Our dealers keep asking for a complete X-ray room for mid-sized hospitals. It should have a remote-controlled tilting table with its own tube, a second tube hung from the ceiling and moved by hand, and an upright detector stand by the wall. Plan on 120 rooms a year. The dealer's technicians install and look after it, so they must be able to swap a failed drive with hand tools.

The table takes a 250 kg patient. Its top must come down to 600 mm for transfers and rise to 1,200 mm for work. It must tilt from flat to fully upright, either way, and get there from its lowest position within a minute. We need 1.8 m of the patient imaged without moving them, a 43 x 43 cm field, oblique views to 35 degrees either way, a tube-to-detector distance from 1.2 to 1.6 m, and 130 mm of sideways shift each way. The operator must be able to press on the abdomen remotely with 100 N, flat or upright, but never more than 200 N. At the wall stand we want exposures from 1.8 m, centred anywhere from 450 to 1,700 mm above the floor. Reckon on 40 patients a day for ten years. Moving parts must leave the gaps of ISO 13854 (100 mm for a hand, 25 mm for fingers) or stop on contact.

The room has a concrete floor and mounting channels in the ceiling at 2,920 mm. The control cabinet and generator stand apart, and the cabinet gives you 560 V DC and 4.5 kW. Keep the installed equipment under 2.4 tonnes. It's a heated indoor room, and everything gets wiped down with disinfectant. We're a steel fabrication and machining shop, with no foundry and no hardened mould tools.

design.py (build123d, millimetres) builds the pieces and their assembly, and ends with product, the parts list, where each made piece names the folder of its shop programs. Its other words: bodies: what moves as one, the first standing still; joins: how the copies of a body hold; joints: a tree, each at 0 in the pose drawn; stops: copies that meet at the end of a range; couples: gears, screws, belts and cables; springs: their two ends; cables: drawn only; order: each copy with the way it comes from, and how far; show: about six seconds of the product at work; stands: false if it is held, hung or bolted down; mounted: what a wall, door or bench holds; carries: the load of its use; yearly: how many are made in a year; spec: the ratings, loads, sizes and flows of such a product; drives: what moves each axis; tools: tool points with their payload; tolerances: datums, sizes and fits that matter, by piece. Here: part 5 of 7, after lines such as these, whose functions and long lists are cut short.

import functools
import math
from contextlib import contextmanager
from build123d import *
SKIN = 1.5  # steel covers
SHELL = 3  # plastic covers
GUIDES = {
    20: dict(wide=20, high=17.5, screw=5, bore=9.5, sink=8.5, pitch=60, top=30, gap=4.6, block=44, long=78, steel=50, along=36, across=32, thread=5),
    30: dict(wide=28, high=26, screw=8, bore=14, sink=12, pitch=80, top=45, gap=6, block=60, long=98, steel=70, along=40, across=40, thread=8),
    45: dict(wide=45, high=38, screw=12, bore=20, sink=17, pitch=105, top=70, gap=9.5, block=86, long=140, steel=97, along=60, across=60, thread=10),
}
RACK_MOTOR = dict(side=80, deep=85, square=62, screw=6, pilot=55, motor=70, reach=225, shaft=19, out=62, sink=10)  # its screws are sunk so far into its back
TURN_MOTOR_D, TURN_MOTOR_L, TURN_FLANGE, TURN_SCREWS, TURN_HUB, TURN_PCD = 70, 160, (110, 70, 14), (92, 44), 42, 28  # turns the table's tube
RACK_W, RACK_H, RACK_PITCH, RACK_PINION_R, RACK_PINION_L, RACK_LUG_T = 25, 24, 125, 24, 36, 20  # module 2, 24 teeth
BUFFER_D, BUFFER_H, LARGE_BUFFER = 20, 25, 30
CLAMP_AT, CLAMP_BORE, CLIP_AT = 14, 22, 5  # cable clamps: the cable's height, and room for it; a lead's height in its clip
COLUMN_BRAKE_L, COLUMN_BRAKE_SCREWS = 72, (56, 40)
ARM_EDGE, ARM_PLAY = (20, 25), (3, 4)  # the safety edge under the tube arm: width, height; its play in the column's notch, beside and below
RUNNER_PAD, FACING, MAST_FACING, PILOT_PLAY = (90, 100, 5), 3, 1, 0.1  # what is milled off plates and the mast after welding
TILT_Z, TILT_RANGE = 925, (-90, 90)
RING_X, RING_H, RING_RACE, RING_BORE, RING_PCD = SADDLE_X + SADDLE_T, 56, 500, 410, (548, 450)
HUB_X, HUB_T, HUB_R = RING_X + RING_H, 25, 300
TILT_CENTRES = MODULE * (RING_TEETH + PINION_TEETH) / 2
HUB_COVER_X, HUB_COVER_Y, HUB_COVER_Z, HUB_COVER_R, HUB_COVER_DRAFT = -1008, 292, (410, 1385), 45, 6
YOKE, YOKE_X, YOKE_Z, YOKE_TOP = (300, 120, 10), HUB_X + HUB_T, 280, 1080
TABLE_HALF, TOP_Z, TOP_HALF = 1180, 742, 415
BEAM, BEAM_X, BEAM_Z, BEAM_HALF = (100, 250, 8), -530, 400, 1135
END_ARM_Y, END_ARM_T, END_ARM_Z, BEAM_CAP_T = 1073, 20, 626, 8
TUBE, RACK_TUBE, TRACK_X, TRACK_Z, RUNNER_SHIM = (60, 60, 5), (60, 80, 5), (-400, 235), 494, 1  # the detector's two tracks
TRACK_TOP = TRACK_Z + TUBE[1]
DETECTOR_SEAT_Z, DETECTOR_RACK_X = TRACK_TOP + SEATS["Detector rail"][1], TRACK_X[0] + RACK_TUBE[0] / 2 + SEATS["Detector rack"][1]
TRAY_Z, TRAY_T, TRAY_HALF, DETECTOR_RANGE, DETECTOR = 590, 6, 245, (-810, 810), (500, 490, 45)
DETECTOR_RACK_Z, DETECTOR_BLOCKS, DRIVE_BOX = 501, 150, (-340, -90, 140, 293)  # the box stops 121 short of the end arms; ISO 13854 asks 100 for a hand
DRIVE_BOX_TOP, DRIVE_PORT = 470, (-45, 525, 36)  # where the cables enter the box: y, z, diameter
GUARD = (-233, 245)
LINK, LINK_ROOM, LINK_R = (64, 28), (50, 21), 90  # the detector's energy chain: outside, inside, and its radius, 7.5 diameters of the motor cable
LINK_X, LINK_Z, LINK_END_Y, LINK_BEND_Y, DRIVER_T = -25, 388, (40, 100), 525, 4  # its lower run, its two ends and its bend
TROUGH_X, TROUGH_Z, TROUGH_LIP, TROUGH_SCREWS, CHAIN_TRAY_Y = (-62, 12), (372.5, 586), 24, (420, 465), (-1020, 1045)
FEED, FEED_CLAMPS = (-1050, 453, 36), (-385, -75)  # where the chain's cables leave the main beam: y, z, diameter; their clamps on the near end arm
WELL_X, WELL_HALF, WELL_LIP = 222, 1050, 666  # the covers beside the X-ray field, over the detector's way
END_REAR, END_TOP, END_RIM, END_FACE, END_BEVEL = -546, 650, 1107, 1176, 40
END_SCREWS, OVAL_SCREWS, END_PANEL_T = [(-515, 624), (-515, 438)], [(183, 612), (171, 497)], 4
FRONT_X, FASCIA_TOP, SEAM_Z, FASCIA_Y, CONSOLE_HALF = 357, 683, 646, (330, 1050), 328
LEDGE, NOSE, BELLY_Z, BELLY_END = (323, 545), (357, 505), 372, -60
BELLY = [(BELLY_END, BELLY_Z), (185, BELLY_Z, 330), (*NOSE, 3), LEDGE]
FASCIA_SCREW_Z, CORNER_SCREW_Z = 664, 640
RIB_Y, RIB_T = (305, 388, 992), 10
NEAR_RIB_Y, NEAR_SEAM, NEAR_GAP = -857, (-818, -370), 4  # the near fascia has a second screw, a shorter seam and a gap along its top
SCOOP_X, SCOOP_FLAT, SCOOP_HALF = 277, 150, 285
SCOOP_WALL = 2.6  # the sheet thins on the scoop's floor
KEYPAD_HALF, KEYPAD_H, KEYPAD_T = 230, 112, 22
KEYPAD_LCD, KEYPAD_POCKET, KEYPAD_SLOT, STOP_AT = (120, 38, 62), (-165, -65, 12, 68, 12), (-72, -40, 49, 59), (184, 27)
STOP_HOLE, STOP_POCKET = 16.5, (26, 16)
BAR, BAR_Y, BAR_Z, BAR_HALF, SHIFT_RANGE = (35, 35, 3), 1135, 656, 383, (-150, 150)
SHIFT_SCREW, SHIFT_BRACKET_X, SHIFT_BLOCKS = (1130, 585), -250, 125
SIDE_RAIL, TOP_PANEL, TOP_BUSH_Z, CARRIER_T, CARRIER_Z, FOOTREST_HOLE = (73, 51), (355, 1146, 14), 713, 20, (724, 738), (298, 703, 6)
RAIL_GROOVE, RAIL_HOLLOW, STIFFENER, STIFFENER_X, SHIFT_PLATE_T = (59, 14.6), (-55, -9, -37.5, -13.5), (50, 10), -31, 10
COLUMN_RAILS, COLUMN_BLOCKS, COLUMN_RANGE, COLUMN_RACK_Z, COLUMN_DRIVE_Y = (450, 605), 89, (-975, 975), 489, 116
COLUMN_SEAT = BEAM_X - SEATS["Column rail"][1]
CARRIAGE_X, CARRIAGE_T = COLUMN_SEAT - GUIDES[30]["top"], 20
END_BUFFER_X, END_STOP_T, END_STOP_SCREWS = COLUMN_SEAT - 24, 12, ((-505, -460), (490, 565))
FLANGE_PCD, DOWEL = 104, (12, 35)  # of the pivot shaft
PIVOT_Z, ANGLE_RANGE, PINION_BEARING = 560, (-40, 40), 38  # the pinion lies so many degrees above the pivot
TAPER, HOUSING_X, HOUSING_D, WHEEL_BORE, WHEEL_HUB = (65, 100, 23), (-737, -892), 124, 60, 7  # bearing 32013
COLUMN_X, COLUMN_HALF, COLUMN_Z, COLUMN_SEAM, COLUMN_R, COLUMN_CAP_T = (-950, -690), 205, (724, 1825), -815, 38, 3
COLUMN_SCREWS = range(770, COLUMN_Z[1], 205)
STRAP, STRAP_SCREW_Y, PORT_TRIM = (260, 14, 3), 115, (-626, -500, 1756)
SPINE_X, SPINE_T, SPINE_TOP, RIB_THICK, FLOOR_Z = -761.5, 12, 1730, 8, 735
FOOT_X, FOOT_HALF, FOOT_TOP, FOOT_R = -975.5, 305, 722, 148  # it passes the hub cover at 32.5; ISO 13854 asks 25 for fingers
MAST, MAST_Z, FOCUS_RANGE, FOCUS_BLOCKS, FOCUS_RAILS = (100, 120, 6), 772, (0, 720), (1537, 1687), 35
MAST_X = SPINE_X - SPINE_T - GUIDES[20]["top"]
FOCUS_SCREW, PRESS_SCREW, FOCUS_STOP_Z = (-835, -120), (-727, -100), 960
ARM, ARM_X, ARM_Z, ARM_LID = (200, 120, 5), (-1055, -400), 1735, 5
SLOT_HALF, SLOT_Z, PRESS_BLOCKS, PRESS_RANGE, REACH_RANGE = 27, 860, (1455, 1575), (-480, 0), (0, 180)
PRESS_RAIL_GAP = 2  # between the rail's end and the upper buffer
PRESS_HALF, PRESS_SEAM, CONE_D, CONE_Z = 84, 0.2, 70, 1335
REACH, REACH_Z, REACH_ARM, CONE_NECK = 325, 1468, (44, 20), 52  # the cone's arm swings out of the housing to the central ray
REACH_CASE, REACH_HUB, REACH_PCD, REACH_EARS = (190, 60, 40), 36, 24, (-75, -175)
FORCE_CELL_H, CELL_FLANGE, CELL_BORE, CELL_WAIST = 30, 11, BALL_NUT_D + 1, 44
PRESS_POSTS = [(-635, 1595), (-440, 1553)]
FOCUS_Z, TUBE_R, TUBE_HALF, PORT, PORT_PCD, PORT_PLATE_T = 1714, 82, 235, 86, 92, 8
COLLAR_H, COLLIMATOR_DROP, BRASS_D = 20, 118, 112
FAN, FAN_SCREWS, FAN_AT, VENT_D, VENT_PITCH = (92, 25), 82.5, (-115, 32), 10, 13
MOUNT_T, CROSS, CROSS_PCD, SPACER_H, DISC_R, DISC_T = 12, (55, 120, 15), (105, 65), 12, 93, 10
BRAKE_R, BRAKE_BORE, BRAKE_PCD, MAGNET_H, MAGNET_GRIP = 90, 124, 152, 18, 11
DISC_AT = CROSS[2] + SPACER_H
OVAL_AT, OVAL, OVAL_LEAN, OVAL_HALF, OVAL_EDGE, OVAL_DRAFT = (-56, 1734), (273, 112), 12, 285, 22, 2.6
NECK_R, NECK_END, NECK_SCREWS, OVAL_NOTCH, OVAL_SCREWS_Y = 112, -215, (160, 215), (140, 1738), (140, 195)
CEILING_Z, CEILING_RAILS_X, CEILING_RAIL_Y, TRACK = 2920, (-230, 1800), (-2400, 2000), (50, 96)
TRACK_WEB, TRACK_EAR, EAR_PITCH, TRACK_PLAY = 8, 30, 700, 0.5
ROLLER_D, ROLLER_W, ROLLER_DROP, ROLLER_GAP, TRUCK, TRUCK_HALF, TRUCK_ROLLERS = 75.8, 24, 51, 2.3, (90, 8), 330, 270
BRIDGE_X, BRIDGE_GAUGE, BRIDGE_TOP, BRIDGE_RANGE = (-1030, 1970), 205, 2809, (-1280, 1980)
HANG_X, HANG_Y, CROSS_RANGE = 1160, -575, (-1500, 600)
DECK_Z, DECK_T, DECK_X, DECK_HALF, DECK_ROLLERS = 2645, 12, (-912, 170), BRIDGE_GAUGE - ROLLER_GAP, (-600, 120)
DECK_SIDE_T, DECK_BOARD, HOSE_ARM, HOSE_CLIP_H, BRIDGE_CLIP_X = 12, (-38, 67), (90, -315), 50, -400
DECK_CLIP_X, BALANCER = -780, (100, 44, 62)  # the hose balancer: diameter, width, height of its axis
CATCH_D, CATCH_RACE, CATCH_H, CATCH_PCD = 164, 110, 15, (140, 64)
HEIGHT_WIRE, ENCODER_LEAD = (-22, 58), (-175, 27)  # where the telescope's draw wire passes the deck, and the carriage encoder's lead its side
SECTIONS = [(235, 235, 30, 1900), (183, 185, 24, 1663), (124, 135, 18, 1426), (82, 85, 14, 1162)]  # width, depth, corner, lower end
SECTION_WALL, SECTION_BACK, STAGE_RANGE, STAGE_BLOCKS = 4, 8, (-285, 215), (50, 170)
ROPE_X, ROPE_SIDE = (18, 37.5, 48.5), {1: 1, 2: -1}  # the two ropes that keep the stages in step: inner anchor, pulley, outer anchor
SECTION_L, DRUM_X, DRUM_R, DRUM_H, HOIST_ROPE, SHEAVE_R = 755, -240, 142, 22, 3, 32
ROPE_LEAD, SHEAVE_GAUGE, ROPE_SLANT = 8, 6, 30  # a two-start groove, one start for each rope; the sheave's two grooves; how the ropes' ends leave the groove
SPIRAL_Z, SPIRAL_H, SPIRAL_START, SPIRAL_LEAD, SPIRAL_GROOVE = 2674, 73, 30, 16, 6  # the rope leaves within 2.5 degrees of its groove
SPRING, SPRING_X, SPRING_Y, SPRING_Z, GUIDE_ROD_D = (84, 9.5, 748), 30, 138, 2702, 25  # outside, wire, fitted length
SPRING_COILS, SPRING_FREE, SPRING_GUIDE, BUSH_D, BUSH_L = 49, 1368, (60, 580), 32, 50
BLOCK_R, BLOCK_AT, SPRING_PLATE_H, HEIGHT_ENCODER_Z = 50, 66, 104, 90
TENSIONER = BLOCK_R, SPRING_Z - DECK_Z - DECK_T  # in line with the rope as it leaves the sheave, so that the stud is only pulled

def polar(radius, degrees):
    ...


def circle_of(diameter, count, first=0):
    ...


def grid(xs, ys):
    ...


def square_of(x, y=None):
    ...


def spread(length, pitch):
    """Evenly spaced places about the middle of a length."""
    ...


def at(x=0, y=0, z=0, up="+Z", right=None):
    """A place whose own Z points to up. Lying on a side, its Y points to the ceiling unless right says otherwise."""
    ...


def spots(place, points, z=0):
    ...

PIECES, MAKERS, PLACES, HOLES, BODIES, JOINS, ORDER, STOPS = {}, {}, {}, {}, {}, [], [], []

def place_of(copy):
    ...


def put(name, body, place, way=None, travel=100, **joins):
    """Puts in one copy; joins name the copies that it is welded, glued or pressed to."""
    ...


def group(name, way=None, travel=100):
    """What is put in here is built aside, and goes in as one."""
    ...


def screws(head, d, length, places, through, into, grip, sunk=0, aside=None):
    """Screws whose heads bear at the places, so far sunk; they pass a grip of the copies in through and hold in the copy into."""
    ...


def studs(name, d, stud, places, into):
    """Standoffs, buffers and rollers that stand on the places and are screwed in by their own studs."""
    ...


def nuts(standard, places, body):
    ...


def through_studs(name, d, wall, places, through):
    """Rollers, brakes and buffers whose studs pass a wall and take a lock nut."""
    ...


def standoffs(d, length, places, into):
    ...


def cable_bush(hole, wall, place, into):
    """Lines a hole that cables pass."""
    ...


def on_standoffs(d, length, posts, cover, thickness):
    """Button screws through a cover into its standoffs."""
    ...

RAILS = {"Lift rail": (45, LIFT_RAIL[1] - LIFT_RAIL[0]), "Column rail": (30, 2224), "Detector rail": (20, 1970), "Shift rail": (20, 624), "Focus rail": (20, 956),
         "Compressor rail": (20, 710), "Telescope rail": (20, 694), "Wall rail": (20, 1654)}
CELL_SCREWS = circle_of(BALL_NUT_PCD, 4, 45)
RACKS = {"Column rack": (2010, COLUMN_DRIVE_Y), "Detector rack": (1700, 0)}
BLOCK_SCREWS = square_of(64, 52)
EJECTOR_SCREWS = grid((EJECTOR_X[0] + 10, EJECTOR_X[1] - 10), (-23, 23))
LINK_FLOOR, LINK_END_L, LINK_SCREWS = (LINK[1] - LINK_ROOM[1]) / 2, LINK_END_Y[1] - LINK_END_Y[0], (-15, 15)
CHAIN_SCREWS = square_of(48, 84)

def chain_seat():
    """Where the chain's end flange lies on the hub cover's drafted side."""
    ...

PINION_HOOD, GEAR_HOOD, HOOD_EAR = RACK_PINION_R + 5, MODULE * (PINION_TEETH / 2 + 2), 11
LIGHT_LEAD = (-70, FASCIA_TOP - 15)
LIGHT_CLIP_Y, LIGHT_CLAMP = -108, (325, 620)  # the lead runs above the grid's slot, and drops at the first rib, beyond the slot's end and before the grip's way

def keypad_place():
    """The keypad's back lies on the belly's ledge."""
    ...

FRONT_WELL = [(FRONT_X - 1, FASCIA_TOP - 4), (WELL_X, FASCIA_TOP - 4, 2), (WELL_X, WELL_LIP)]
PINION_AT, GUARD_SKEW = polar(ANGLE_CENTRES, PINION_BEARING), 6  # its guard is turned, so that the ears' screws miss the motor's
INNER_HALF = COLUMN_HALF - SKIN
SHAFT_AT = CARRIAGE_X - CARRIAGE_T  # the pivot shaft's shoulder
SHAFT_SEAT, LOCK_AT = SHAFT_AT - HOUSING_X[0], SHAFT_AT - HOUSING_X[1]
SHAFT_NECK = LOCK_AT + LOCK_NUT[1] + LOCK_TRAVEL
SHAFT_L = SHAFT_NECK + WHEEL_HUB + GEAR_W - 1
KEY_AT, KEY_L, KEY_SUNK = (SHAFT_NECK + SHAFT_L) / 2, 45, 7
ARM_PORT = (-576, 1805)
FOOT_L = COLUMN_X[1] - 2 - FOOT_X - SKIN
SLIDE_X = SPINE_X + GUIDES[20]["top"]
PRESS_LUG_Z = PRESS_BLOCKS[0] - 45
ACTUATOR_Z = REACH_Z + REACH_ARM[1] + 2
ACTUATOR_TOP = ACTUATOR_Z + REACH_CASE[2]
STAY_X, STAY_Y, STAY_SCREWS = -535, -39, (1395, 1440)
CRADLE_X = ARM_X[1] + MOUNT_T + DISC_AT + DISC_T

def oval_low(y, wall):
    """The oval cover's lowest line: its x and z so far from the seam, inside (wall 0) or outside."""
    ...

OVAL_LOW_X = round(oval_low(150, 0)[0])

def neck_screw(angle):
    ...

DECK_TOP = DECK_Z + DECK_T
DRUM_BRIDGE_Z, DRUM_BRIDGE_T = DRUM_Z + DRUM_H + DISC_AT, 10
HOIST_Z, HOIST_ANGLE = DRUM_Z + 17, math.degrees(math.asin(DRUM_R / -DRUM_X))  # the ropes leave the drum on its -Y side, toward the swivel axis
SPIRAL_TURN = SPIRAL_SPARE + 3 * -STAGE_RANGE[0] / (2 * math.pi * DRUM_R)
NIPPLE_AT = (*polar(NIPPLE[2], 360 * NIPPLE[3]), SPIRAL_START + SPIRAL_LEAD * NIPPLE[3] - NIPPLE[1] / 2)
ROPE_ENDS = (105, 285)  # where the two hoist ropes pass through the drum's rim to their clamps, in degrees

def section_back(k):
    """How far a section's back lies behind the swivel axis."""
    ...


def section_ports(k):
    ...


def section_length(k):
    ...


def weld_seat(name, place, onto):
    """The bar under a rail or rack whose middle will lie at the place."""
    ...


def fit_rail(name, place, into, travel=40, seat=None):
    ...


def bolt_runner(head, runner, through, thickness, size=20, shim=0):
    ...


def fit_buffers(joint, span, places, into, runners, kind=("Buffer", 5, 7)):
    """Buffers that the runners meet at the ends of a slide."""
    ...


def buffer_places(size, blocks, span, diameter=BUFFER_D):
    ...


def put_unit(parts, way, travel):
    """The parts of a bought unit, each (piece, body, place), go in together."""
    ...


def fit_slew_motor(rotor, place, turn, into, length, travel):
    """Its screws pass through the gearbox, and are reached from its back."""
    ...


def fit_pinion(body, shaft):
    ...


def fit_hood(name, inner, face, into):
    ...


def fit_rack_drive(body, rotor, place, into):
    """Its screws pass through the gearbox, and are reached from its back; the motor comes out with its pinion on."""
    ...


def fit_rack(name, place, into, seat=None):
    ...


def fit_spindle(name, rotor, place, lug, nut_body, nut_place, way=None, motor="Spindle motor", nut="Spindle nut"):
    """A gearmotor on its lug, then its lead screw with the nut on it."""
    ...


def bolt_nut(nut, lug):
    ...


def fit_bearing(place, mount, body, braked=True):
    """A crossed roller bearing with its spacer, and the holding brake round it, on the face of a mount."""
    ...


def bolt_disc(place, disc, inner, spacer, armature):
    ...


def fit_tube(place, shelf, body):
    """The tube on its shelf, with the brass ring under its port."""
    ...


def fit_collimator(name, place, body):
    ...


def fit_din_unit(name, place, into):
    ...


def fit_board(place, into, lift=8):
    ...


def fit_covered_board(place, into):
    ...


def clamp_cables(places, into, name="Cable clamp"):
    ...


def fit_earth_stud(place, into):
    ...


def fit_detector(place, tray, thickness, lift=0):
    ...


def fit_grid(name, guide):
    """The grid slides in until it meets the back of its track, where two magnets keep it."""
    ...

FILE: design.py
def build_tilt_frame(inner):
    axis, beam_front = at(HUB_X, 0, TILT_Z, "+X"), BEAM_X + BEAM[0]
    rails, rack_at = [at(COLUMN_SEAT, 0, z, "-X") for z in COLUMN_RAILS], at(COLUMN_SEAT, RACKS["Column rack"][1], COLUMN_RACK_Z, "-X")
    detector_rack_at = at(DETECTOR_RACK_X, 0, DETECTOR_RACK_Z, "+X")
    with group("tilting frame", "+X", 150):
        beam = put("Main beam", "tilt", at(BEAM_X + BEAM[0] / 2, -BEAM_HALF, BEAM_Z + BEAM[1] / 2, "+Y", "+X"))
        seats = [weld_seat("Column rail", place, beam) for place in rails]
        rack_seat = weld_seat("Column rack", rack_at * Pos(0, RACK_H / 2), beam)
        lever = put("Cantilever", "tilt", at(YOKE_X, 0, YOKE_Z + YOKE[1] / 2, "+X"), "-Z", weld=beam)
        put("Cantilever cap", "tilt", at(beam_front, 0, YOKE_Z + YOKE[1] / 2, "+X"), "+X", weld=lever)
        upright = put("Yoke upright", "tilt", at(YOKE_X + YOKE[1] / 2, 0, YOKE_Z + YOKE[1], right="+Y"), "+Z", weld=lever)
        hub = put("Hub disc", "tilt", axis, "-X", weld=upright)
        caps = [put("Beam cap", "tilt", at(0, y, 0, "-Y"), way, weld=beam) for y, way in ((-BEAM_HALF, "-Y"), (BEAM_HALF + BEAM_CAP_T, "+Y"))]
        arms = [put("End arm", "tilt", at(0, y, 0, "-Y"), "+X", weld=beam) for y in (-END_ARM_Y, END_ARM_Y + END_ARM_T)]
        tracks = [put(name, "tilt", at(x, -END_ARM_Y, TRACK_TOP - size[1] / 2, "+Y", "+X"), "+Z", 150, weld=arms + more)
                  for name, size, x, more in (("Rack tube", RACK_TUBE, TRACK_X[0], [beam]), ("Track tube", TUBE, TRACK_X[1], []))]
        ribs = {y: put("Fascia rib", "tilt", at(0, y + RIB_T / 2, 0, "-Y"), "+X", 150, weld=tracks[1]) for y in [*[s * y for y in RIB_Y for s in (-1, 1)], NEAR_RIB_Y]}
        track_seats = [weld_seat("Detector rail", at(x, 0, DETECTOR_SEAT_Z, right="+Y"), tube) for x, tube in zip(TRACK_X, tracks)]
        detector_rack_seat = weld_seat("Detector rack", detector_rack_at * Pos(0, RACK_H / 2), tracks[0])
        lugs = [put("Motor lug", "tilt", at(SHIFT_BRACKET_X + 5 - 5 * s, s * SHIFT_SCREW[0], SHIFT_SCREW[1], up), (0, s, 0), weld=arm) for s, up, arm in zip((-1, 1), ("-X", "+X"), arms)]
        fit_pinion("tilt pinion", fit_slew_motor("tilt pinion", at(YOKE_X, 0, TILT_Z + TILT_CENTRES, "+X"), 90, hub, 150, 120))
        fit_hood("Gear guard", GEAR_HOOD, at(HUB_X, 0, TILT_Z + TILT_CENTRES, "-X"), hub)
    screws("Cap", 12, 50, spots(axis, circle_of(RING_PCD[1], 12, 15), HUB_T), hub, inner, HUB_T)
    for s, place in ((1, at(YOKE_X, 0, TILT_Z, "+X")), (-1, at(YOKE_X + SHELL, 0, TILT_Z, "-X"))):
        cover = put("Disc cover", "tilt", place, [(3, 0, 0), (0, 400 * s, 0)])
        screws("Button", 4, 12, [at(YOKE_X + SHELL, s * y, TILT_Z + z, "+X") for y, z in (polar(278, a) for a in (-48, -20, 20, 62))], cover, hub, SHELL)
    for y in (-45, 30):
        post, = standoffs(5, YOKE[1] / 2 - CLAMP_AT, [at(YOKE_X, y, YOKE_TOP + 28, "+X", "+Z")], hub)
        clamp_cables([place_of(post) * Pos(0, 0, YOKE[1] / 2 - CLAMP_AT)], post, "Wide cable clamp")
    fit_earth_stud(at(YOKE_X + YOKE[1] / 2, -YOKE[0] / 2, 860, "-Y"), upright)
    fit_din_unit("Distributor", at(YOKE_X + YOKE[1] / 2, -YOKE[0] / 2, 980, "-Y"), upright)
    fit_din_unit("Safety junction", at(YOKE_X + YOKE[1] / 2, YOKE[0] / 2, 980, "+Y"), upright)
    put("Cantilever pad", "tilt", at((YOKE_X + beam_front) / 2, 0, YOKE_Z, "-Z"), "-Z", 40, glue=lever)
    reach = HUB_COVER_X - SHELL - YOKE_X - YOKE[1]
    posts = standoffs(5, reach, [at(YOKE_X + YOKE[1], y, z, "+X") for y, z in ((0, 480), (-30, 1040), (30, 1040))], upright)
    with group("hub cover", "+X", 160):
        cover = put("Hub cover", "tilt", at(HUB_COVER_X, 0, TILT_Z, "+X"))
        screws("Button", 5, 10, spots(chain_seat() * Rot(180, 0, 0), CHAIN_SCREWS, SHELL), cover, put("Chain bow", "tilt", Location(), "-Y", 40), SHELL)
    on_standoffs(5, reach, posts, cover, SHELL)
    for place, seat in zip(rails, seats):
        fit_rail("Column rail", place, beam, seat=seat)
    fit_rack("Column rack", rack_at, beam, rack_seat)
    fit_rack("Detector rack", detector_rack_at, tracks[0], detector_rack_seat)
    with group("chain tray", "+Z", 250):
        tray = put("Chain tray", "tilt", at(0, CHAIN_TRAY_Y[1], 0, "-Y"))
        chain = put("Energy chain", "tilt", at(LINK_X, sum(LINK_END_Y) / 2, LINK_Z - LINK[1] / 2), [(0, 0, 40), (-100, 0, 0)])
        screws("Button", 4, 8, [at(TROUGH_X[1], sum(LINK_END_Y) / 2 + y, LINK_Z, "+X") for y in LINK_SCREWS], tray, chain, SKIN)
    for y in (s * y for y in RIB_Y[1:] for s in (-1, 1)):
        screws("Button", 4, 10, [at(TROUGH_X[1] - SKIN, y, z, "-X") for z in TROUGH_SCREWS], tray, ribs[y], SKIN, TROUGH_X[1] - TROUGH_X[0], (0, 0, 250))
    cable_bush(FEED[2], BEAM[2], at(beam_front, *FEED[:2], "+X"), beam)
    clamp_cables([at(x, -END_ARM_Y, FEED[1], "+Y") for x in FEED_CLAMPS], arms[0])
    return beam, caps, arms, tracks, track_seats, ribs, lugs

def build_column_frame():
    pivot = lambda x, up="+X": at(x, 0, PIVOT_Z, up)
    housing = put("Pivot housing", "column", pivot(HOUSING_X[1]))
    spine = put("Spine", "column", pivot(SPINE_X - SPINE_T), "+X", weld=housing)
    bulkhead = put("Bulkhead", "column", pivot(HOUSING_X[1]), "-X", weld=housing)
    floor = put("Column floor", "column", at(z=FLOOR_Z), "-X", 200, weld=[spine, bulkhead])
    ribs = [put("Column rib", "column", at(0, y, 0, "-Y"), way, weld=[spine, bulkhead]) for y, way in ((RIB_THICK - INNER_HALF, "-Y"), (INNER_HALF, "+Y"))]
    shelf = put("Compressor shelf", "column", at(*PRESS_SCREW, FLOOR_Z), "+X", weld=spine)
    catch = put("Mast catch", "column", at(0, MAST[1] / 2 + 16, 0, "-Y"), "-X", 200, weld=spine)
    put("Taper cup", "column", pivot(HOUSING_X[0] - TAPER[2]), "+X", 40, press=housing)
    motor = at(HOUSING_X[1] + SPINE_T, PINION_AT[0], PIVOT_Z + PINION_AT[1], "+X", "+Z")
    shaft = fit_slew_motor("angle pinion", motor, PINION_BEARING - 90, bulkhead, 140, 220)
    clamp_cables([at(SPINE_X, 48, COLUMN_Z[0], "+X", "+Z")], spine)

    focus_nut = fit_spindle("Focus screw", "focus screw", at(*FOCUS_SCREW, FLOOR_Z, "-Z"), floor, "mast", at(*FOCUS_SCREW, MAST_Z), [(0, 0, -10), (0, -150, 0)], nut="Focus nut")
    for y, z in grid((-FOCUS_RAILS, FOCUS_RAILS), FOCUS_BLOCKS):
        bolt_runner("Flat", put("Runner 20", "column", at(MAST_X, y, z, "+X", "+Z"), "-X", 200), spine, SPINE_T)

    on_rail = lambda z: at(SPINE_X, 0, z, "+X", "+Z")
    _, top_stop = buffer_places(20, PRESS_BLOCKS, PRESS_RANGE)
    fit_rail("Compressor rail", on_rail(top_stop - PRESS_RAIL_GAP - (BUFFER_D + RAILS["Compressor rail"][1]) / 2), spine)
    nut = fit_spindle("Compressor screw", "compressor screw", at(*PRESS_SCREW, FLOOR_Z, "-Z"), shelf, "compressor", at(*PRESS_SCREW, PRESS_LUG_Z - FORCE_CELL_H, right="+Y"),
                      motor="Compressor motor", nut="Compressor nut")
    cell = put("Force cell", "compressor", place_of(nut), "+Z", 100)  # under the whole slide, so that it feels the housing touch as well as the cone
    screws("Cap", 5, 16, spots(place_of(nut) * Rot(180, 0, 0), CELL_SCREWS, 10), nut, cell, 10)
    runners = [put("Runner 20", "compressor", on_rail(z), [(0, 0, 1682 - z), (60, 0, 0)]) for z in PRESS_BLOCKS]
    fit_buffers("compressor", PRESS_RANGE[1:], [on_rail(top_stop)], spine, runners[1:])  # keeps the slide on its rail and screw when it is pushed up by hand
    with group("compressor slide", [(0, 0, 80), (150, 0, 0)]):
        slide = put("Compressor slide", "compressor", at(SLIDE_X, up="+X"))
        lug = put("Compressor lug", "compressor", at(*PRESS_SCREW, PRESS_LUG_Z), "-Z", weld=slide)
        tongue = put("Compressor tongue", "compressor", at(0, 5, 0, "-Y"), "+X", weld=slide)
        actuator = at(-REACH, 0, ACTUATOR_Z)
        carrier = put("Actuator plate", "compressor", at(-REACH, 0, ACTUATOR_TOP), "-Z", weld=tongue)
        stay = put("Cover stay", "compressor", at(0, STAY_Y, 0, "-Y"), "-Z", weld=carrier)
    for runner in runners:
        bolt_runner("Cap", runner, slide, 10)
    screws("Cap", 5, 16, spots(place_of(cell), CELL_SCREWS, FORCE_CELL_H + 10), lug, cell, 10)
    fit_buffers("compressor", PRESS_RANGE[:1], [at(SPINE_X, -52, PRESS_LUG_Z + PRESS_RANGE[0] - BUFFER_D / 2, "+X")], spine, [lug])
    for name, s, up, rib in (("Near shell", -1, "-Y", ribs[0]), ("Far shell", 1, "+Y", ribs[1])):
        posts = standoffs(5, COLUMN_X[1] - SKIN - SPINE_X, [at(SPINE_X, s * y, z, "+X") for y, z in ((45, 845), (150, 985), (150, 1700))], spine)
        shell = put(name, "column", at(z=COLUMN_Z[0]), up, 220)
        on_standoffs(5, COLUMN_X[1] - SKIN - SPINE_X, posts, shell, SKIN)
        screws("Button", 4, 8, [at(COLUMN_SEAM + 22, s * COLUMN_HALF, 1200, up)], shell, rib, SKIN)
    strap = put("Shell strap", "column", at(COLUMN_X[1] - SKIN - STRAP[2], 0, COLUMN_Z[0] + STRAP[1] / 2, "+X"), "-Z", 40)
    for shell, y in (("Near shell-1", -STRAP_SCREW_Y), ("Far shell-1", STRAP_SCREW_Y)):
        screws("Button", 4, 6, spots(place_of(strap), [(y, 0)], STRAP[2] + SKIN), shell, strap, SKIN)
    case, hub = put_unit([("Reach actuator", "compressor", actuator), ("Reach actuator hub", "reach", actuator)], "-Z", 50)
    screws("Cap", 5, 16, spots(actuator * Rot(180, 0, 0), grid(REACH_EARS, (-40, 40)), 8 - REACH_CASE[2]), case, carrier, 8)
    with group("compressor arm", "-Z", 150):
        arm = put("Compressor arm", "reach", at(-REACH, 0, REACH_Z))
        put("Compressor cone", "reach", at(-2 * REACH, 0, CONE_Z), "-Z", 40, snap=arm)
    screws("Flat", 5, 30, spots(place_of(arm) * Rot(180, 0, 0), circle_of(REACH_PCD, 4, 45)), arm, hub, REACH_ARM[1])
    posts = standoffs(4, PRESS_HALF - SHELL - STAY_Y, [at(STAY_X, STAY_Y, z, "+Y") for z in STAY_SCREWS], stay)
    on_standoffs(4, PRESS_HALF - SHELL - STAY_Y, posts, put("Lower compressor cover", "compressor", at(0, PRESS_SEAM, 0, "+Y"), "+Y"), SHELL)
    for name, s, up in (("Near", -1, "-Y"), ("Far", 1, "+Y")):
        posts = standoffs(4, PRESS_HALF - SHELL - 5, [at(x + 10 * s, 5 * s, z, up) for x, z in PRESS_POSTS], tongue)
        on_standoffs(4, PRESS_HALF - SHELL - 5, posts, put(f"{name} compressor cover", "compressor", at(0, s * PRESS_SEAM, 0, up), up), SHELL)

    with group("mast", "+Z", 1100):
        mast = put("Mast", "mast", at(MAST_X + MAST_FACING - MAST[0] / 2, 0, MAST_Z))
        arm = put("Tube arm", "mast", at(ARM_X[0], 0, ARM_Z + ARM[1] / 2, "+X"), "+Z", weld=mast)
        lug = put("Mast lug", "mast", at(*FOCUS_SCREW, MAST_Z), "-Y", weld=mast)
        cap = put("Arm cap", "mast", at(ARM_X[0], 0, ARM_Z + ARM[1] / 2, "-X"), "-X", weld=arm)
        flange = put("Arm flange", "mast", at(ARM_X[1], 0, FOCUS_Z, "+X"), "+X", weld=arm)
        for y in (-FOCUS_RAILS, FOCUS_RAILS):
            fit_rail("Focus rail", at(MAST_X, y, MAST_Z + 2 + RAILS["Focus rail"][1] / 2, "+X", "+Z"), mast)
        put("Arm edge", "mast", at(z=ARM_Z - ARM_EDGE[1]), "-Z", 60, glue=arm)
    bolt_nut(focus_nut, lug)
    cable_bush(64, ARM[2], at(ARM_PORT[0], -ARM[0] / 2, ARM_PORT[1], "-Y"), arm)
    put("Port trim", "mast", at(0, -ARM[0] / 2, 0, "-Y"), "-Y", 20, glue=arm)
    fit_earth_stud(at(ARM_X[0] - 6, 0, ARM_Z + 30, "-X"), cap)
    fit_buffers("focal distance", FOCUS_RANGE[1:], [at(MAST_X - 17, MAST[1] / 2, FOCUS_STOP_Z, "+Y")], mast, [catch])
    lid = put("Arm lid", "mast", at(z=ARM_Z + ARM[1]), "+Z")
    screws("Flat", 5, 10, spots(place_of(lid), grid((-1000, -450), (-60, 60)), ARM_LID), lid, arm, ARM_LID)
    return housing, bulkhead, ribs, flange, shaft


def build_tube_head(flange):
    axis, focus = at(ARM_X[1] + MOUNT_T, 0, FOCUS_Z, "+X", "-Z"), at(0, 0, FOCUS_Z, right="+Y")
    bearing = fit_bearing(axis, flange, "tube", braked=False)
    with group("cradle", "+X", 60):
        disc = put("Cradle disc", "tube", axis * Pos(0, 0, DISC_AT))
        arms = [put("Cradle arm", "tube", at(0, y, FOCUS_Z, "-Y"), "+X", weld=disc) for y in (-42, 50)]
        shelf = put("Port plate", "tube", at(z=FOCUS_Z - PORT - PORT_PLATE_T), "-Z", weld=arms)
        rails = [put("Cover rail", "tube", at(OVAL_LOW_X + 5 * s, 0, FOCUS_Z - PORT - PORT_PLATE_T, up), "-Z", weld=shelf) for s, up in ((1, "-X"), (-1, "+X"))]
    bolt_disc(axis, disc, *bearing)
    face = axis * Pos(0, 0, DISC_AT + DISC_T)
    case, output = put_unit([("Turn motor", "tube", face), ("Turn motor shaft", "mast", face)], "+X", 60)  # its output is fast to the arm, and its case turns the head
    screws("Cap", 5, 22, spots(face, square_of(*TURN_SCREWS), TURN_FLANGE[2]), case, disc, TURN_FLANGE[2])
    screws("Cap", 6, 25, spots(axis * Rot(180, 0, 0), circle_of(TURN_PCD, 4, 45), MOUNT_T), flange, output, MOUNT_T)
    for name, way, angles in (("Near neck cover", "-Y", NECK_SCREWS), ("Far neck cover", "+Y", [180 - a for a in NECK_SCREWS])):
        neck = put(name, "tube", at(CRADLE_X, 0, FOCUS_Z, "+X"), way, 130)
        screws("Button", 4, 25, [place_of(neck) * neck_screw(a) * Pos(0, 0, NECK_R) for a in angles], neck, disc, NECK_R - DISC_R)
    fit_tube(focus, shelf, "tube")
    place = at(0, 0, FOCUS_Z - COLLIMATOR_DROP, right="+Y")
    unit = fit_collimator("Table collimator", place, "tube")
    put("Collimator display", "tube", place * at(0, -119.5, -82, "-Y"), "+X", 20, glue=unit)
    for name, s, up, rail in (("Near oval cover", -1, "-Y", rails[0]), ("Far oval cover", 1, "+Y", rails[1])):
        with group(name.lower(), up, OVAL_HALF):
            cover = put(name, "tube", at(0, 0, FOCUS_Z, up))
            if s > 0:
                inside = at(FAN_AT[0], OVAL_HALF - SHELL, FOCUS_Z + FAN_AT[1], "-Y")
                screws("Button", 4, 12, spots(inside * Rot(180, 0, 0), square_of(FAN_SCREWS), SHELL), cover, put("Fan", "tube", inside, "-Y", OVAL_HALF), SHELL)
        slope = (oval_low(200, 0)[1] - oval_low(100, 0)[1]) / 100
        screws("Button", 4, 12, [at(OVAL_LOW_X, s * y, oval_low(y, SHELL)[1] - 0.02, (0, s * slope, -1), "+X") for y in OVAL_SCREWS_Y], cover, rail, SHELL + 0.06)


def build_column():
    face = at(CARRIAGE_X, 0, PIVOT_Z, "-X")
    axis = at(SHAFT_AT, 0, PIVOT_Z, "-X", (0, *polar(1, PINION_BEARING)))
    carriage = put("Column carriage", "carriage", face)
    runners = [put("Runner 30", "carriage", at(COLUMN_SEAT, y, z, "-X"), "+X", 40) for z, y in grid(COLUMN_RAILS, (-COLUMN_BLOCKS, COLUMN_BLOCKS))]
    for runner in runners:
        bolt_runner("Cap", runner, carriage, CARRIAGE_T, 30)
    for z in COLUMN_RAILS:  # with the table upright these hold the column's 2900 N, whatever befalls its pinion
        clamp = put("Column brake", "carriage", at(COLUMN_SEAT, 0, z, "-X"), "+X", 40)
        screws("Flat", 5, 30, spots(place_of(clamp), square_of(*COLUMN_BRAKE_SCREWS), GUIDES[30]["top"] + CARRIAGE_T), carriage, clamp, CARRIAGE_T)
    shaft = put("Pivot shaft", "carriage", axis, "-X", 30)
    screws("Cap", 10, 35, spots(axis, circle_of(FLANGE_PCD, 8, 22.5), 16), shaft, carriage, 16)
    for place in spots(axis, circle_of(FLANGE_PCD, 2), 16 - DOWEL[1]):
        put("Dowel", "carriage", place, "-X", 40, press=carriage)
    clamp_cables([at(SHAFT_AT, 148, 612, "-X")], carriage)
    fit_rack_drive("carriage", "column pinion", at(SHAFT_AT, COLUMN_DRIVE_Y, COLUMN_RACK_Z + RACK_H + RACK_PINION_R, "-X", "+Y"), carriage)
    put("Taper cone", "carriage", at(HOUSING_X[0] - TAPER[2], 0, PIVOT_Z, "+X"), "-X", 260, press=shaft)  # by a sleeve on its own face; its cup comes with the column
    with group("column frame", "-X", 350):
        housing, bulkhead, ribs, flange, motor_shaft = build_column_frame()
    rear = at(HOUSING_X[1] + TAPER[2], 0, PIVOT_Z, "-X")
    cup, _ = put_unit([("Taper cup", "column", rear), ("Taper cone", "carriage", rear)], "-X", 120)
    JOINS.append([cup, housing, "press"])
    # The nut sets the taper bearings' preload before the wheel goes on. To take up wear, a hook spanner reaches it between bulkhead and wheel.
    put("Lock nut", "carriage", axis * Pos(0, 0, LOCK_AT), "-X", 80)
    for way in ("+X", "-X"):
        place = axis * at(z=KEY_AT, up=way, right="+Z") * Pos(0, 0, WHEEL_BORE / 2 - KEY_SUNK)
        put("Wheel key", "carriage", place, tuple(Plane(place).z_dir), 15)
    put("Angle wheel", "carriage", axis * Pos(0, 0, SHAFT_NECK), "-X", press=shaft)
    washer = put("Wheel washer", "carriage", axis * Pos(0, 0, SHAFT_L + 1), "-X", 20)
    screws("Flat", 12, 30, [axis * Pos(0, 0, SHAFT_L + 11)], washer, shaft, 11)
    fit_pinion("angle pinion", motor_shaft)
    fit_hood("Gear guard", GEAR_HOOD, at(HOUSING_X[1], PINION_AT[0], PIVOT_Z + PINION_AT[1], "-X") * Rot(0, 0, 90 - PINION_BEARING + GUARD_SKEW), bulkhead)

    shell = put("Rear shell", "column", at(z=COLUMN_Z[0]), "-X", 260)
    for rib, s, up in zip(ribs, (-1, 1), ("-Y", "+Y")):
        screws("Button", 4, 8, [at(COLUMN_X[0] + 25, s * COLUMN_HALF, z, up) for z in COLUMN_SCREWS], shell, rib, SKIN)
        cap = put("Column cap", "column", at(z=COLUMN_Z[1] - 1.5 - 1.5 * s, up="+Z" if s > 0 else "-Z"), "+Z", 20)
        screws("Button", 4, 12, [at(x, s * (INNER_HALF - RIB_THICK / 2), COLUMN_Z[1]) for x in (-900, -810)], cap, rib, 3)
    reach = HOUSING_X[1] - FOOT_X - SKIN
    posts = standoffs(5, reach, [at(HOUSING_X[1], y, PIVOT_Z + z, "-X") for y, z in ((-175, 145), (-175, 50), (30, 150))], bulkhead)
    with group("column foot", "-X", 330):
        back = put("Foot back", "column", at(FOOT_X, 0, PIVOT_Z, "+X"))
        put("Foot side", "column", at(FOOT_X + SKIN, 0, PIVOT_Z, "+X"), "+X", weld=back)
        put("Foot side", "column", at(FOOT_X + SKIN + FOOT_L, 0, PIVOT_Z, "-X"), "+X", weld=back)
        put("Foot deck", "column", at(FOOT_X + SKIN, 0, FOOT_TOP - SKIN), "+Z", weld=back)
    on_standoffs(5, reach, posts, back, SKIN)
    build_tube_head(flange)
    return runners


def build_table(column_runners, beam, caps, arms, tracks, track_seats, ribs, lugs):
    for k, (s, out, inward, cap) in enumerate(zip((-1, 1), ("-Y", "+Y"), ("+Y", "-Y"), caps)):
        face = s * (BEAM_HALF + BEAM_CAP_T)
        with group(f"column stop {s}", out, 60):
            stop = put("Column stop", "tilt", at(0, face + k * END_STOP_T, 0, "-Y"))
            fit_buffers("column travel", [COLUMN_RANGE[k]] * 2, [at(END_BUFFER_X, face, z, inward) for z in COLUMN_RAILS], stop, column_runners[k::2], ("End buffer", 10, END_STOP_T))
        screws("Cap", 10, 20, [at(x, face + s * END_STOP_T, z, out) for x, z in grid(*END_STOP_SCREWS)], stop, cap, END_STOP_T)
    runners = []
    for x, tube, seat in zip(TRACK_X, tracks, track_seats):
        on_rail = lambda y, z=DETECTOR_SEAT_Z: at(x, y, z, right="+Y")
        fit_rail("Detector rail", on_rail(0), tube, 200, seat)
        runners += [put("Runner 20", "detector", on_rail(s * DETECTOR_BLOCKS), [(0, s * (RAILS["Detector rail"][1] / 2 + 45 - DETECTOR_BLOCKS), 0), (0, 0, 150)]) for s in (-1, 1)]
        fit_buffers("detector travel", DETECTOR_RANGE, [on_rail(y, TRACK_TOP) for y in buffer_places(20, (-DETECTOR_BLOCKS, DETECTOR_BLOCKS), DETECTOR_RANGE)], tube, runners[-2:])
    # The shims are peeled until the tray lies on all four runners and the pinion has 0.1 of backlash.
    shims = [put("Runner shim", "detector", place_of(runner) * Pos(0, 0, GUIDES[20]["top"]), "+Z", 20) for runner in runners]
    with group("detector carriage", "+Z", 320):
        tray = put("Detector tray", "detector", at(z=TRAY_Z))
        motor = at(DETECTOR_RACK_X + 3 + RACK_MOTOR["out"], 0, DETECTOR_RACK_Z + RACK_H + RACK_PINION_R, "+X")
        lug = put("Drive lug", "detector", motor * Pos(0, 0, -RACK_LUG_T), "-Z", weld=tray)
        fit_rack_drive("detector", "detector pinion", motor * Rot(0, 0, -90), lug)
    for k, head in ((2, "Flat"), (3, "Flat"), (0, "Cap"), (1, "Cap")):  # the front runners locate the tray; the rear ones find their place in clearance holes
        bolt_runner(head, runners[k], [tray, shims[k]], TRAY_T, shim=RUNNER_SHIM)
    grid_guide = fit_detector(at(z=TRAY_Z + TRAY_T), tray, TRAY_T)
    ejector = put("Grid ejector", "detector", at(-DETECTOR[0] / 2, 0, TRAY_Z + TRAY_T), [(-35, 0, 0), (0, 0, 100)])  # pushes the grid's grip out through the console
    screws("Button", 4, 8, spots(place_of(ejector), EJECTOR_SCREWS, 3), ejector, tray, 3, 80)
    with group("drive cover", [(0, 0, -25), (-75, 0, 0), (0, 0, -230)]):
        cover = put("Drive cover", "detector", at(up="-Y"))
        ends = [put("Drive cover end", "detector", at(0, y, 0, "-Y"), way, weld=cover) for y, way in ((-DRIVE_BOX[2], "-Y"), (DRIVE_BOX[2] + SKIN, "+Y"))]
        seat = at(LINK_X, sum(LINK_END_Y) / 2, LINK_Z + 2 * LINK_R - LINK[1] / 2)
        driver = put("Chain driver", "detector", at(z=seat.position.Z - DRIVER_T), "+X", weld=cover)
        screws("Flat", 4, 8, spots(seat, grid(LINK_SCREWS, [0]), LINK_FLOOR), put("Chain bracket", "detector", seat, "+Z", 40), driver, LINK_FLOOR)
        cable_bush(DRIVE_PORT[2], SKIN, at(DRIVE_BOX[1], *DRIVE_PORT[:2], "-X"), cover)
        for end, s, up in zip(ends, (-1, 1), ("-Y", "+Y")):
            put("Drive bumper", "detector", at(sum(DRIVE_BOX[:2]) / 2, s * (DRIVE_BOX[2] + SKIN), (DRIVE_BOX[3] + DRIVE_BOX_TOP) / 2, up), up, 40, glue=end)
    screws("Button", 4, 6, [at(DRIVE_BOX[1] + 17, y, TRAY_Z - SKIN, "-Z") for y in (20 - DRIVE_BOX[2], 0, DRIVE_BOX[2] - 20)], cover, tray, SKIN)
    put("Drive pad", "detector", at(sum(DRIVE_BOX[:2]) / 2, 0, DRIVE_BOX[3] - SKIN, "-Z"), "-Z", 40, glue=cover)

    guard = put("Chain guard", "tilt", at(0, END_ARM_Y + END_ARM_T + 3, 0, "-Y"), "+Y")
    screws("Button", 5, 12, [at(x, END_ARM_Y + END_ARM_T + 3, 460, "+Y") for x in (-400, -250)], guard, arms[1], 3)
    put("Safety edge", "tilt", at(BEAM_X + BEAM[0] + 4, END_ARM_Y + END_ARM_T + 1.5, GUARD[1], "+X"), "-Z", 30, glue=guard)
    carriers = []
    for s, arm, lug, name in zip((-1, 1), arms, lugs, ("near", "far")):
        on_rail = lambda x: at(x, s * (END_ARM_Y + END_ARM_T / 2), END_ARM_Z)
        fit_rail("Shift rail", on_rail(0), arm)
        runners = [put("Runner 20", "top", on_rail(x), [(-RAILS["Shift rail"][1] / 2 - 45 - x, 0, 0), (0, 0, 120)]) for x in (SHIFT_BLOCKS, -SHIFT_BLOCKS)][::-1]
        fit_buffers("top shift", SHIFT_RANGE, [on_rail(x) for x in buffer_places(20, (-SHIFT_BLOCKS, SHIFT_BLOCKS), SHIFT_RANGE)], arm, runners)
        on_screw = lambda x: at(x, s * SHIFT_SCREW[0], SHIFT_SCREW[1], "-X")
        nut = fit_spindle("Shift screw", f"{name} shift screw", on_screw(SHIFT_BRACKET_X), lug, "top", on_screw(5), [(-6, 0, 0), (0, 100 * s, 0)])
        with group(f"{name} cross frame", "+Z", 120):
            bar = put("Cross bar", "top", at(-BAR_HALF, s * (BAR_Y + BAR[0] / 2), BAR_Z + BAR[0] / 2, "+X"))
            deck = put("Shift plate", "top", at(0, s * (END_ARM_Y + END_ARM_T / 2), BAR_Z, right="+X" if s > 0 else "-X"), (0, -s, 0), weld=bar)
            fork = put("Nut lug", "top", at(-5 * s, s * SHIFT_SCREW[0], SHIFT_SCREW[1], "+X" if s > 0 else "-X"), "-Z", weld=[bar, deck])
            carriers.append(put("Top carrier", "top", at(0, s * (BAR_Y + BAR[0] - 3 - CARRIER_T / 2) + CARRIER_T / 2, 0, "-Y"), "+Z", weld=bar))
            for x, up in ((-BAR_HALF, "-X"), (BAR_HALF, "+X")):
                put("Bar plug", "top", at(x, s * (BAR_Y + BAR[0] / 2), BAR_Z + BAR[0] / 2, up), up, 25, press=bar)
        for runner in runners:
            bolt_runner("Cap", runner, deck, SHIFT_PLATE_T)
        bolt_nut(nut, fork)

    clamp_cables([at(LIGHT_CLAMP[0], RIB_T / 2 - RIB_Y[0], LIGHT_CLAMP[1], "+Y", "+Z")], ribs[-RIB_Y[0]])
    with group("console", "+X", 120):
        console = put("Console", "tilt", at(up="+X"))
        put("Lead clip", "tilt", at(SCOOP_X, LIGHT_CLIP_Y, LIGHT_LEAD[1], "-X"), "-X", 20, glue=console)
    middle = sum(FASCIA_Y) / 2
    covers = {RIB_Y[0]: [console] * 2, **dict.fromkeys(RIB_Y[1:], [put(name, "tilt", at(0, s * middle, 0, "-Y"), "+X") for name, s in (("Near fascia", -1), ("Fascia", 1))])}
    for y, pair in covers.items():
        for s, cover in zip((-1, 1), pair):
            screws("Button", 4, 12, [at(FRONT_X + SHELL, s * y, FASCIA_SCREW_Z, "+X")], cover, ribs[s * y], SHELL)
    screws("Button", 4, 12, [at(FRONT_X + SHELL, NEAR_RIB_Y, FASCIA_SCREW_Z, "+X")], covers[RIB_Y[1]][0], ribs[NEAR_RIB_Y], SHELL)
    put("Console light", "tilt", at(SCOOP_X + SCOOP_WALL, 0, LIGHT_LEAD[1], "+X"), "+X", glue=console)
    front, rear = (put(f"{name} well cover", "tilt", at(up="-Y"), "+Z", 60) for name in ("Front", "Rear"))
    for y, rib in ribs.items():
        screws("Button", 4, 8, [at(FRONT_X - 17, y, FRONT_WELL[0][1] + SKIN)], front, rib, SKIN)
    screws("Button", 5, 10, [at(BEAM_X + 48, y, BEAM_Z + BEAM[1] + SKIN) for y in spread(2 * WELL_HALF, 400)], rear, beam, SKIN)
    fit_grid("Grid", grid_guide)
    back = keypad_place()
    normal, front = tuple(Plane(back).z_dir), back * Pos(0, 0, KEYPAD_T)
    with group("belly", "+X", 450):
        keypad = put("Keypad", "tilt", back)
        fit_board(back * Pos(sum(KEYPAD_POCKET[:2]) / 2, sum(KEYPAD_POCKET[2:4]) / 2, KEYPAD_POCKET[4]) * Rot(180, 0, 0), keypad, 0)
        put("Keypad display", "tilt", front * Pos(0, KEYPAD_LCD[2], -6), normal, 20, glue=keypad)
        put("Key foil", "tilt", front, normal, 20, glue=keypad)
        put("Stop button", "tilt", front * Pos(*STOP_AT), normal, 40)
        put("Stop nut", "tilt", back * Pos(*STOP_AT, STOP_POCKET[1] - 6), tuple(-v for v in normal), 30)
        belly = put("Belly", "tilt", at(up="-Y"), tuple(-v for v in normal), 30)
        screws("Button", 4, 12, spots(back * Rot(180, 0, 0), [(x, -25) for x in (-205, 0, 212)], SKIN), belly, keypad, SKIN)
    slope = (Vector(NOSE[0], 0, NOSE[1]) - Vector(BELLY[1][0], 0, BELLY[1][1])).normalized()
    under = Plane(Vector(NOSE[0], 0, NOSE[1]) - slope * 60, (0, 1, 0), (slope.Z, 0, -slope.X)).location
    for y in (s * y for y in RIB_Y[1:] for s in (-1, 1)):
        screws("Button", 4, 10, [at(30, y, BELLY_Z - SKIN, "-Z"), under * Pos(y, 0, SKIN)], belly, ribs[y], SKIN)

    for s, up, name, arm, cap in zip((-1, 1), ("-Y", "+Y"), ("Near", "Far"), arms, caps):
        reaches = END_FACE - SHELL - END_ARM_Y - END_ARM_T, END_FACE - SHELL - BEAM_HALF - BEAM_CAP_T
        long = standoffs(5, reaches[0], [at(x, s * (END_ARM_Y + END_ARM_T), z, up) for x, z in OVAL_SCREWS], arm)
        short = standoffs(5, reaches[1], [at(x, s * (BEAM_HALF + BEAM_CAP_T), z, up) for x, z in END_SCREWS], cap)
        cover = put(f"{name} end cover", "tilt", at(0, s * END_FACE, 0, up), up)
        on_standoffs(5, reaches[1], short, cover, SHELL)
        corner = put(f"{name} corner cover", "tilt", at(0, END_FACE if s > 0 else -FASCIA_Y[1] - 3, 0, "-Y"), "+X")
        screws("Button", 4, 12, [at(FRONT_X + SHELL, s * (END_ARM_Y + END_ARM_T / 2), CORNER_SCREW_Z, "+X")], corner, arm, SHELL)
        panel = put("End panel", "tilt", at(0, s * (END_FACE + END_PANEL_T / 2) + END_PANEL_T / 2, 0, "-Y"), up)
        on_standoffs(5, reaches[0], long, [panel, cover], SHELL + END_PANEL_T)
        lid = put("End lid", "tilt", at(0, s * (END_FACE - 36), END_TOP), up)
        screws("Button", 4, 8, [at(x, s * (BEAM_HALF - 15), END_TOP + SKIN) for x in (-505, -460)], lid, beam, SKIN)

    with group("tabletop", "+Z", 100):
        panel = put("Top panel", "top", at(z=TOP_Z - 3 - RAIL_GROOVE[1] + 0.1))
        rails = [put("Side rail", "top", at(s * TOP_HALF, 0, TOP_Z, up), (s, 0, 0), 50, glue=panel) for s, up in ((1, "-Y"), (-1, "+Y"))]
        for rail in rails:
            for height, way in ((-STIFFENER[1] / 2, "+Z"), (STIFFENER[1] / 2 - SIDE_RAIL[1], "-Z")):
                put("Stiffener", "top", place_of(rail) * Pos(STIFFENER_X, height), way, 30, glue=rail)
    for carrier, end in zip(carriers, (-1, 1)):
        for rail, s, up in zip(rails, (1, -1), ("+X", "-X")):
            place = at(s * TOP_HALF, end * (BAR_Y + BAR[0] - 3 - CARRIER_T / 2), TOP_BUSH_Z, up)
            put("Top bush", "top", place * Pos(0, 0, RAIL_HOLLOW[0]), (0, end, 0), 50)
            screws("Flat", 8, 70, [place * Pos(0, 0, -3)], rail, carrier, RAIL_GROOVE[0] - 3)


def build_telescope():
    """From the inner section outward; each slides up into the next with its runners on its rail."""
    names, bodies = ("Outer section", "Second section", "Third section", "Inner section"), ("trolley", "stage 1", "stage 2", "stage 3")
    inner, runners, buffers = None, [], {}
    for k in (3, 2, 1, 0):
        with group(names[k].lower(), "+Z" if inner else None, 1100):
            section = put(names[k], bodies[k], at(HANG_X, HANG_Y, SECTIONS[k][3]))
            inside = lambda x, z: at(HANG_X + x, HANG_Y + section_back(k) - SECTION_BACK, SECTIONS[k][3] + z, "-Y")
            if k in (1, 2):
                studs("Rope pulley", 5, 7, [inside(ROPE_X[1] * ROPE_SIDE[k], 24)], section)
            if k == 1:
                standoffs(5, 56, [inside(x, SECTION_L - 10) for x in (ROPE_X[2] * ROPE_SIDE[2], HEIGHT_WIRE[0])], section)
        inner = inner or section
        for runner in runners:
            bolt_runner("Flat", runner, section, SECTION_BACK)
        if k:
            on_rail = lambda z: at(HANG_X, HANG_Y + section_back(k), z, "+Y", "+Z")
            blocks, room = [SECTIONS[k - 1][3] + z for z in STAGE_BLOCKS], GUIDES[20]["long"] / 2 + BUFFER_D / 2
            ends = blocks[0] - room - STAGE_RANGE[1], blocks[1] + room - STAGE_RANGE[0]
            fit_rail("Telescope rail", on_rail(sum(ends) / 2), section)
            runners = [put("Runner 20", bodies[k - 1], on_rail(z), "+Z", 700) for z in blocks]
            buffers[k] = list(zip(studs("Buffer", 5, 7, [on_rail(z) for z in ends], section), runners))
        if k > 1:
            standoffs(5, 16, [at(HANG_X + ROPE_X[0] * ROPE_SIDE[k - 1], HANG_Y + section_back(k), SECTIONS[k][3] + section_length(k) - 14, "+Y")], section)
    return inner, section, buffers

def build_drum():
    hub = at(HANG_X + DRUM_X, HANG_Y, SPIRAL_Z) * Rot(0, 0, -90 - 360 * SPIRAL_TURN)
    top, brake_at = hub * Pos(0, 0, SPIRAL_H + DRUM_H), at(HANG_X + DRUM_X, HANG_Y, DRUM_BRIDGE_Z, "-Z")
    with group("drum", "+Z", 150):
        drum = put("Drum", "drum", hub * Pos(0, 0, SPIRAL_H))
        magnet, armature = put_unit([("Ring brake", "trolley", brake_at), ("Ring brake armature", "drum", brake_at)], "+Z", 40)
        screws("Flat", 6, 30, spots(brake_at, circle_of(BRAKE_PCD, 3), DISC_AT + DRUM_H), drum, armature, DRUM_H)
        studs("Rope clamp", 6, 12, spots(top, [polar(121, a - ROPE_SLANT) for a in ROPE_ENDS]), drum)
        with group("spiral", "-Z", 30):
            spiral = put("Spiral", "drum", hub)
            for z, way in ((0, "-Z"), (SPIRAL_H - 12, "+Z")):
                if z:
                    put("Drum sleeve", "trolley", hub * Pos(0, 0, 12), way, 70)
                outer, _ = put_unit([("Drum bearing", "drum", hub * Pos(0, 0, z)), ("Drum bearing inner", "trolley", hub * Pos(0, 0, z))], way, 20)
                JOINS.append([outer, spiral, "press"])
            put("Rope nipple", "drum", hub * Pos(NIPPLE_AT), "+Z", 20)
            # If a spring, its rope or an end of that rope fails, the catch stops the drum within 80 of fall, with or without the brake.
            under = hub * Rot(180, 0, 0)
            catch, pawls = put_unit([("Fall catch", "trolley", at(HANG_X + DRUM_X, HANG_Y, DECK_TOP)), ("Fall catch rotor", "drum", under)], "-Z", 30)
            screws("Flat", 5, 25, spots(under, circle_of(CATCH_PCD[1], 6), CATCH_H), pawls, spiral, CATCH_H)
        screws("Flat", 8, 35, spots(top, circle_of(76, 4, 45)), drum, spiral, DRUM_H)
    put("Drum sleeve", "trolley", hub * Pos(0, 0, SPIRAL_H), "+Z", 60)
    return magnet, catch


def build_balancer(deck, front, under, across):
    """Two long studs in the rods' ends draw the springs in, until the rope is hooked on."""
    rod_at = [across(DECK_X[0] + 25, SPRING_Z) * Pos(y, 0) for y in (-SPRING_Y, SPRING_Y)]
    rods = [put("Guide rod", "trolley", place, "-X", 30) for place in rod_at]
    for bar, place in zip(rods, rod_at):
        seat = place * Pos(0, 0, SPRING_X - DECK_X[0] - 25)
        screws("Cap", 10, 40, [seat * Pos(0, 0, 20)], front, bar, 20)
        guide = put("Spring guide", "trolley", seat * Pos(0, 0, -SPRING_GUIDE[1]), "-X", 950)
        screws("Cap", 5, 35, spots(seat, [(0, -20.5), (0, 20.5)], 20), front, guide, 20)
        put("Balance spring", "trolley", seat * Pos(0, 0, -SPRING[2]), "-X", 950)
    with group("crosshead", "-X", 330):
        head = put("Crosshead", "crosshead", across(SPRING_X - SPRING[2] - 25, SPRING_Z))
        for y in (-SPRING_Y, SPRING_Y):
            put("Crosshead bush", "crosshead", place_of(head) * Pos(y, 0, (25 - BUSH_L) / 2), "+X", 50, press=head)
        face = place_of(head) * Pos(0, 0, 25)
        screws("Cap", 8, 20, spots(face, BLOCK_SCREWS, 8), put("Sheave block", "crosshead", face, "+X", 30), head, 8)
    rear = put("Spring plate", "trolley", across(DECK_X[0] + 5), "-X", 40)
    screws("Flat", 8, 30, under(grid([DECK_X[0] + 15], SPRING_PLATE_SCREWS)), deck, rear, DECK_T)
    for bar, place in zip(rods, rod_at):
        screws("Cap", 10, 40, [place * Pos(0, 0, -20) * Rot(180, 0, 0)], rear, bar, 20)
    return rear


SPRING_PLATE_SCREWS, HOSE_ARM_SCREWS = (-170, -60, 60, 170), grid((-14, 14), [-146])
HOIST = at(HANG_X, HANG_Y, DECK_TOP, (*polar(1, HOIST_ANGLE + 90), 0), (*polar(1, HOIST_ANGLE + 180), 0))  # the ropes' plane: X toward the drum, Y up
BRIDGE_WIRE_END = at(CEILING_RAILS_X[0] + TRACK_WEB, CEILING_RAIL_Y[1] - 20, CEILING_Z - ROLLER_DROP, "+X")  # the posts that the draw wires hook on
CARRIAGE_WIRE_END = at(BRIDGE_X[1] - 15, HANG_Y + BRIDGE_GAUGE + TRACK[0] - TRACK_WEB / 2, BRIDGE_TOP - TRACK[1], "-Z")


def build_trolley():
    deck_at = at(HANG_X, HANG_Y, DECK_TOP)
    under = lambda points, z=0: [at(HANG_X + x, HANG_Y + y, DECK_Z - z, "-Z") for x, y in points]
    across = lambda x, z=DECK_TOP: at(HANG_X + x, HANG_Y, z, "+X")
    deck = put("Deck", "trolley", deck_at * Pos(0, 0, -DECK_T))
    with group("front spring plate", "+Z"):
        front = put("Spring plate", "trolley", across(SPRING_X))
        stud = place_of(front) * Pos(*TENSIONER)
        put("Rope tensioner", "trolley", stud * Pos(0, 0, -70), "+X", 160)
        nuts("ISO4032 M10", [stud * Pos(0, 0, 20), stud * Rot(180, 0, 0)], "trolley")
        studs("Wire encoder", 8, 8, [at(HANG_X + SPRING_X, HANG_Y + HEIGHT_WIRE[1], DECK_TOP + HEIGHT_ENCODER_Z, "-X", "-Z")], front)
    screws("Flat", 8, 30, under(grid([SPRING_X + 10], SPRING_PLATE_SCREWS)), deck, front, DECK_T)
    with group("sheave post", "+Z"):
        post = put("Sheave post", "trolley", HOIST * Pos(SHEAVE_R, 0, -25))
        studs("Sheave", 10, 12, [HOIST * Pos(SHEAVE_R, HOIST_Z - SHEAVE_R - DECK_TOP, -10)], post)
    screws("Cap", 6, 25, [HOIST * Pos(SHEAVE_R + x, -DECK_T, -17.5) * Rot(90, 0, 0) for x in (-18, 18)], deck, post, DECK_T)
    axle = put("Drum axle", "trolley", deck_at * Pos(DRUM_X, 0), "+Z", 30)
    screws("Flat", 12, 30, under([(DRUM_X, 0)]), deck, axle, DECK_T)
    studs("Rope terminal", 8, 10, under([(ROPE_X[2], section_back(1) - SECTION_BACK - 12)]), deck)
    with group("telescope", "-Z", 50):
        inner, outer, buffers = build_telescope()
    screws("Cap", 8, 30, spots(deck_at, section_ports(0)), deck, outer, DECK_T)
    rear = build_balancer(deck, front, under, across)
    magnet, catch = build_drum()
    screws("Flat", 8, 25, under([(DRUM_X + x, y) for x, y in circle_of(CATCH_PCD[0], 6)]), deck, catch, DECK_T)
    fit_covered_board(across(SPRING_X + 20) * Pos(*DECK_BOARD), front)

    rollers, sides, middle = [], [], DECK_HALF - DECK_SIDE_T / 2
    for s, up in ((-1, "-Y"), (1, "+Y")):
        outside = lambda x, z=BRIDGE_TOP - ROLLER_DROP: at(HANG_X + x, HANG_Y + s * DECK_HALF, z, up)
        with group(f"deck side {s}", up, 60):
            sides.append(side := put("Deck side", "trolley", at(HANG_X, HANG_Y + s * middle + DECK_SIDE_T / 2, DECK_TOP, "-Y")))
            rollers.append(through_studs("Track roller", 12, DECK_SIDE_T, [outside(x) for x in DECK_ROLLERS], side))
            through_studs("Track brake", 8, DECK_SIDE_T, [outside(sum(DECK_ROLLERS) / 2)], side)
            if s > 0:
                studs("Wire encoder", 8, 8, [outside(-100, DECK_TOP + ENCODER_LEAD[1]) * Rot(0, 0, 180)], side)
        screws("Cap", 6, 25, under(grid((-850, -600, -250, 145), [s * middle])), deck, side, DECK_T)
        for end, x in ((front, SPRING_X + 10), (rear, DECK_X[0] + 15)):
            screws("Flat", 8, 25, [outside(x, DECK_TOP + 70)], side, end, DECK_SIDE_T)
    top = at(HANG_X + DRUM_X, HANG_Y, DRUM_BRIDGE_Z + DRUM_BRIDGE_T)
    bridge = put("Drum bridge", "trolley", top * Pos(0, 0, -DRUM_BRIDGE_T), "+Z", 30)
    screws("Flat", 8, 25, [top], bridge, axle, DRUM_BRIDGE_T + 0.3)
    screws("Flat", 6, 20, spots(top, circle_of(BRAKE_PCD, 3)), bridge, magnet, DRUM_BRIDGE_T)
    for side, s in zip(sides, (-1, 1)):
        screws("Flat", 5, 20, spots(top, grid((-75, 0, 75), [s * middle])), bridge, side, DRUM_BRIDGE_T)
    for name, x in (("Hose clip", DECK_CLIP_X), ("Hose balancer", HOSE_ARM[0])):
        with group(f"arm with {name.lower()}", "-Y", 60):
            arm = put("Hose arm", "trolley", at(HANG_X + x, HANG_Y, DECK_Z - 8))
            studs(name, 8, 8, [at(HANG_X + x, HANG_Y + HOSE_ARM[1], DECK_Z)], arm)
        screws("Cap", 8, 20, under([(x + a, b) for a, b in HOSE_ARM_SCREWS], 8), arm, deck, 8)
    return inner, rollers, buffers
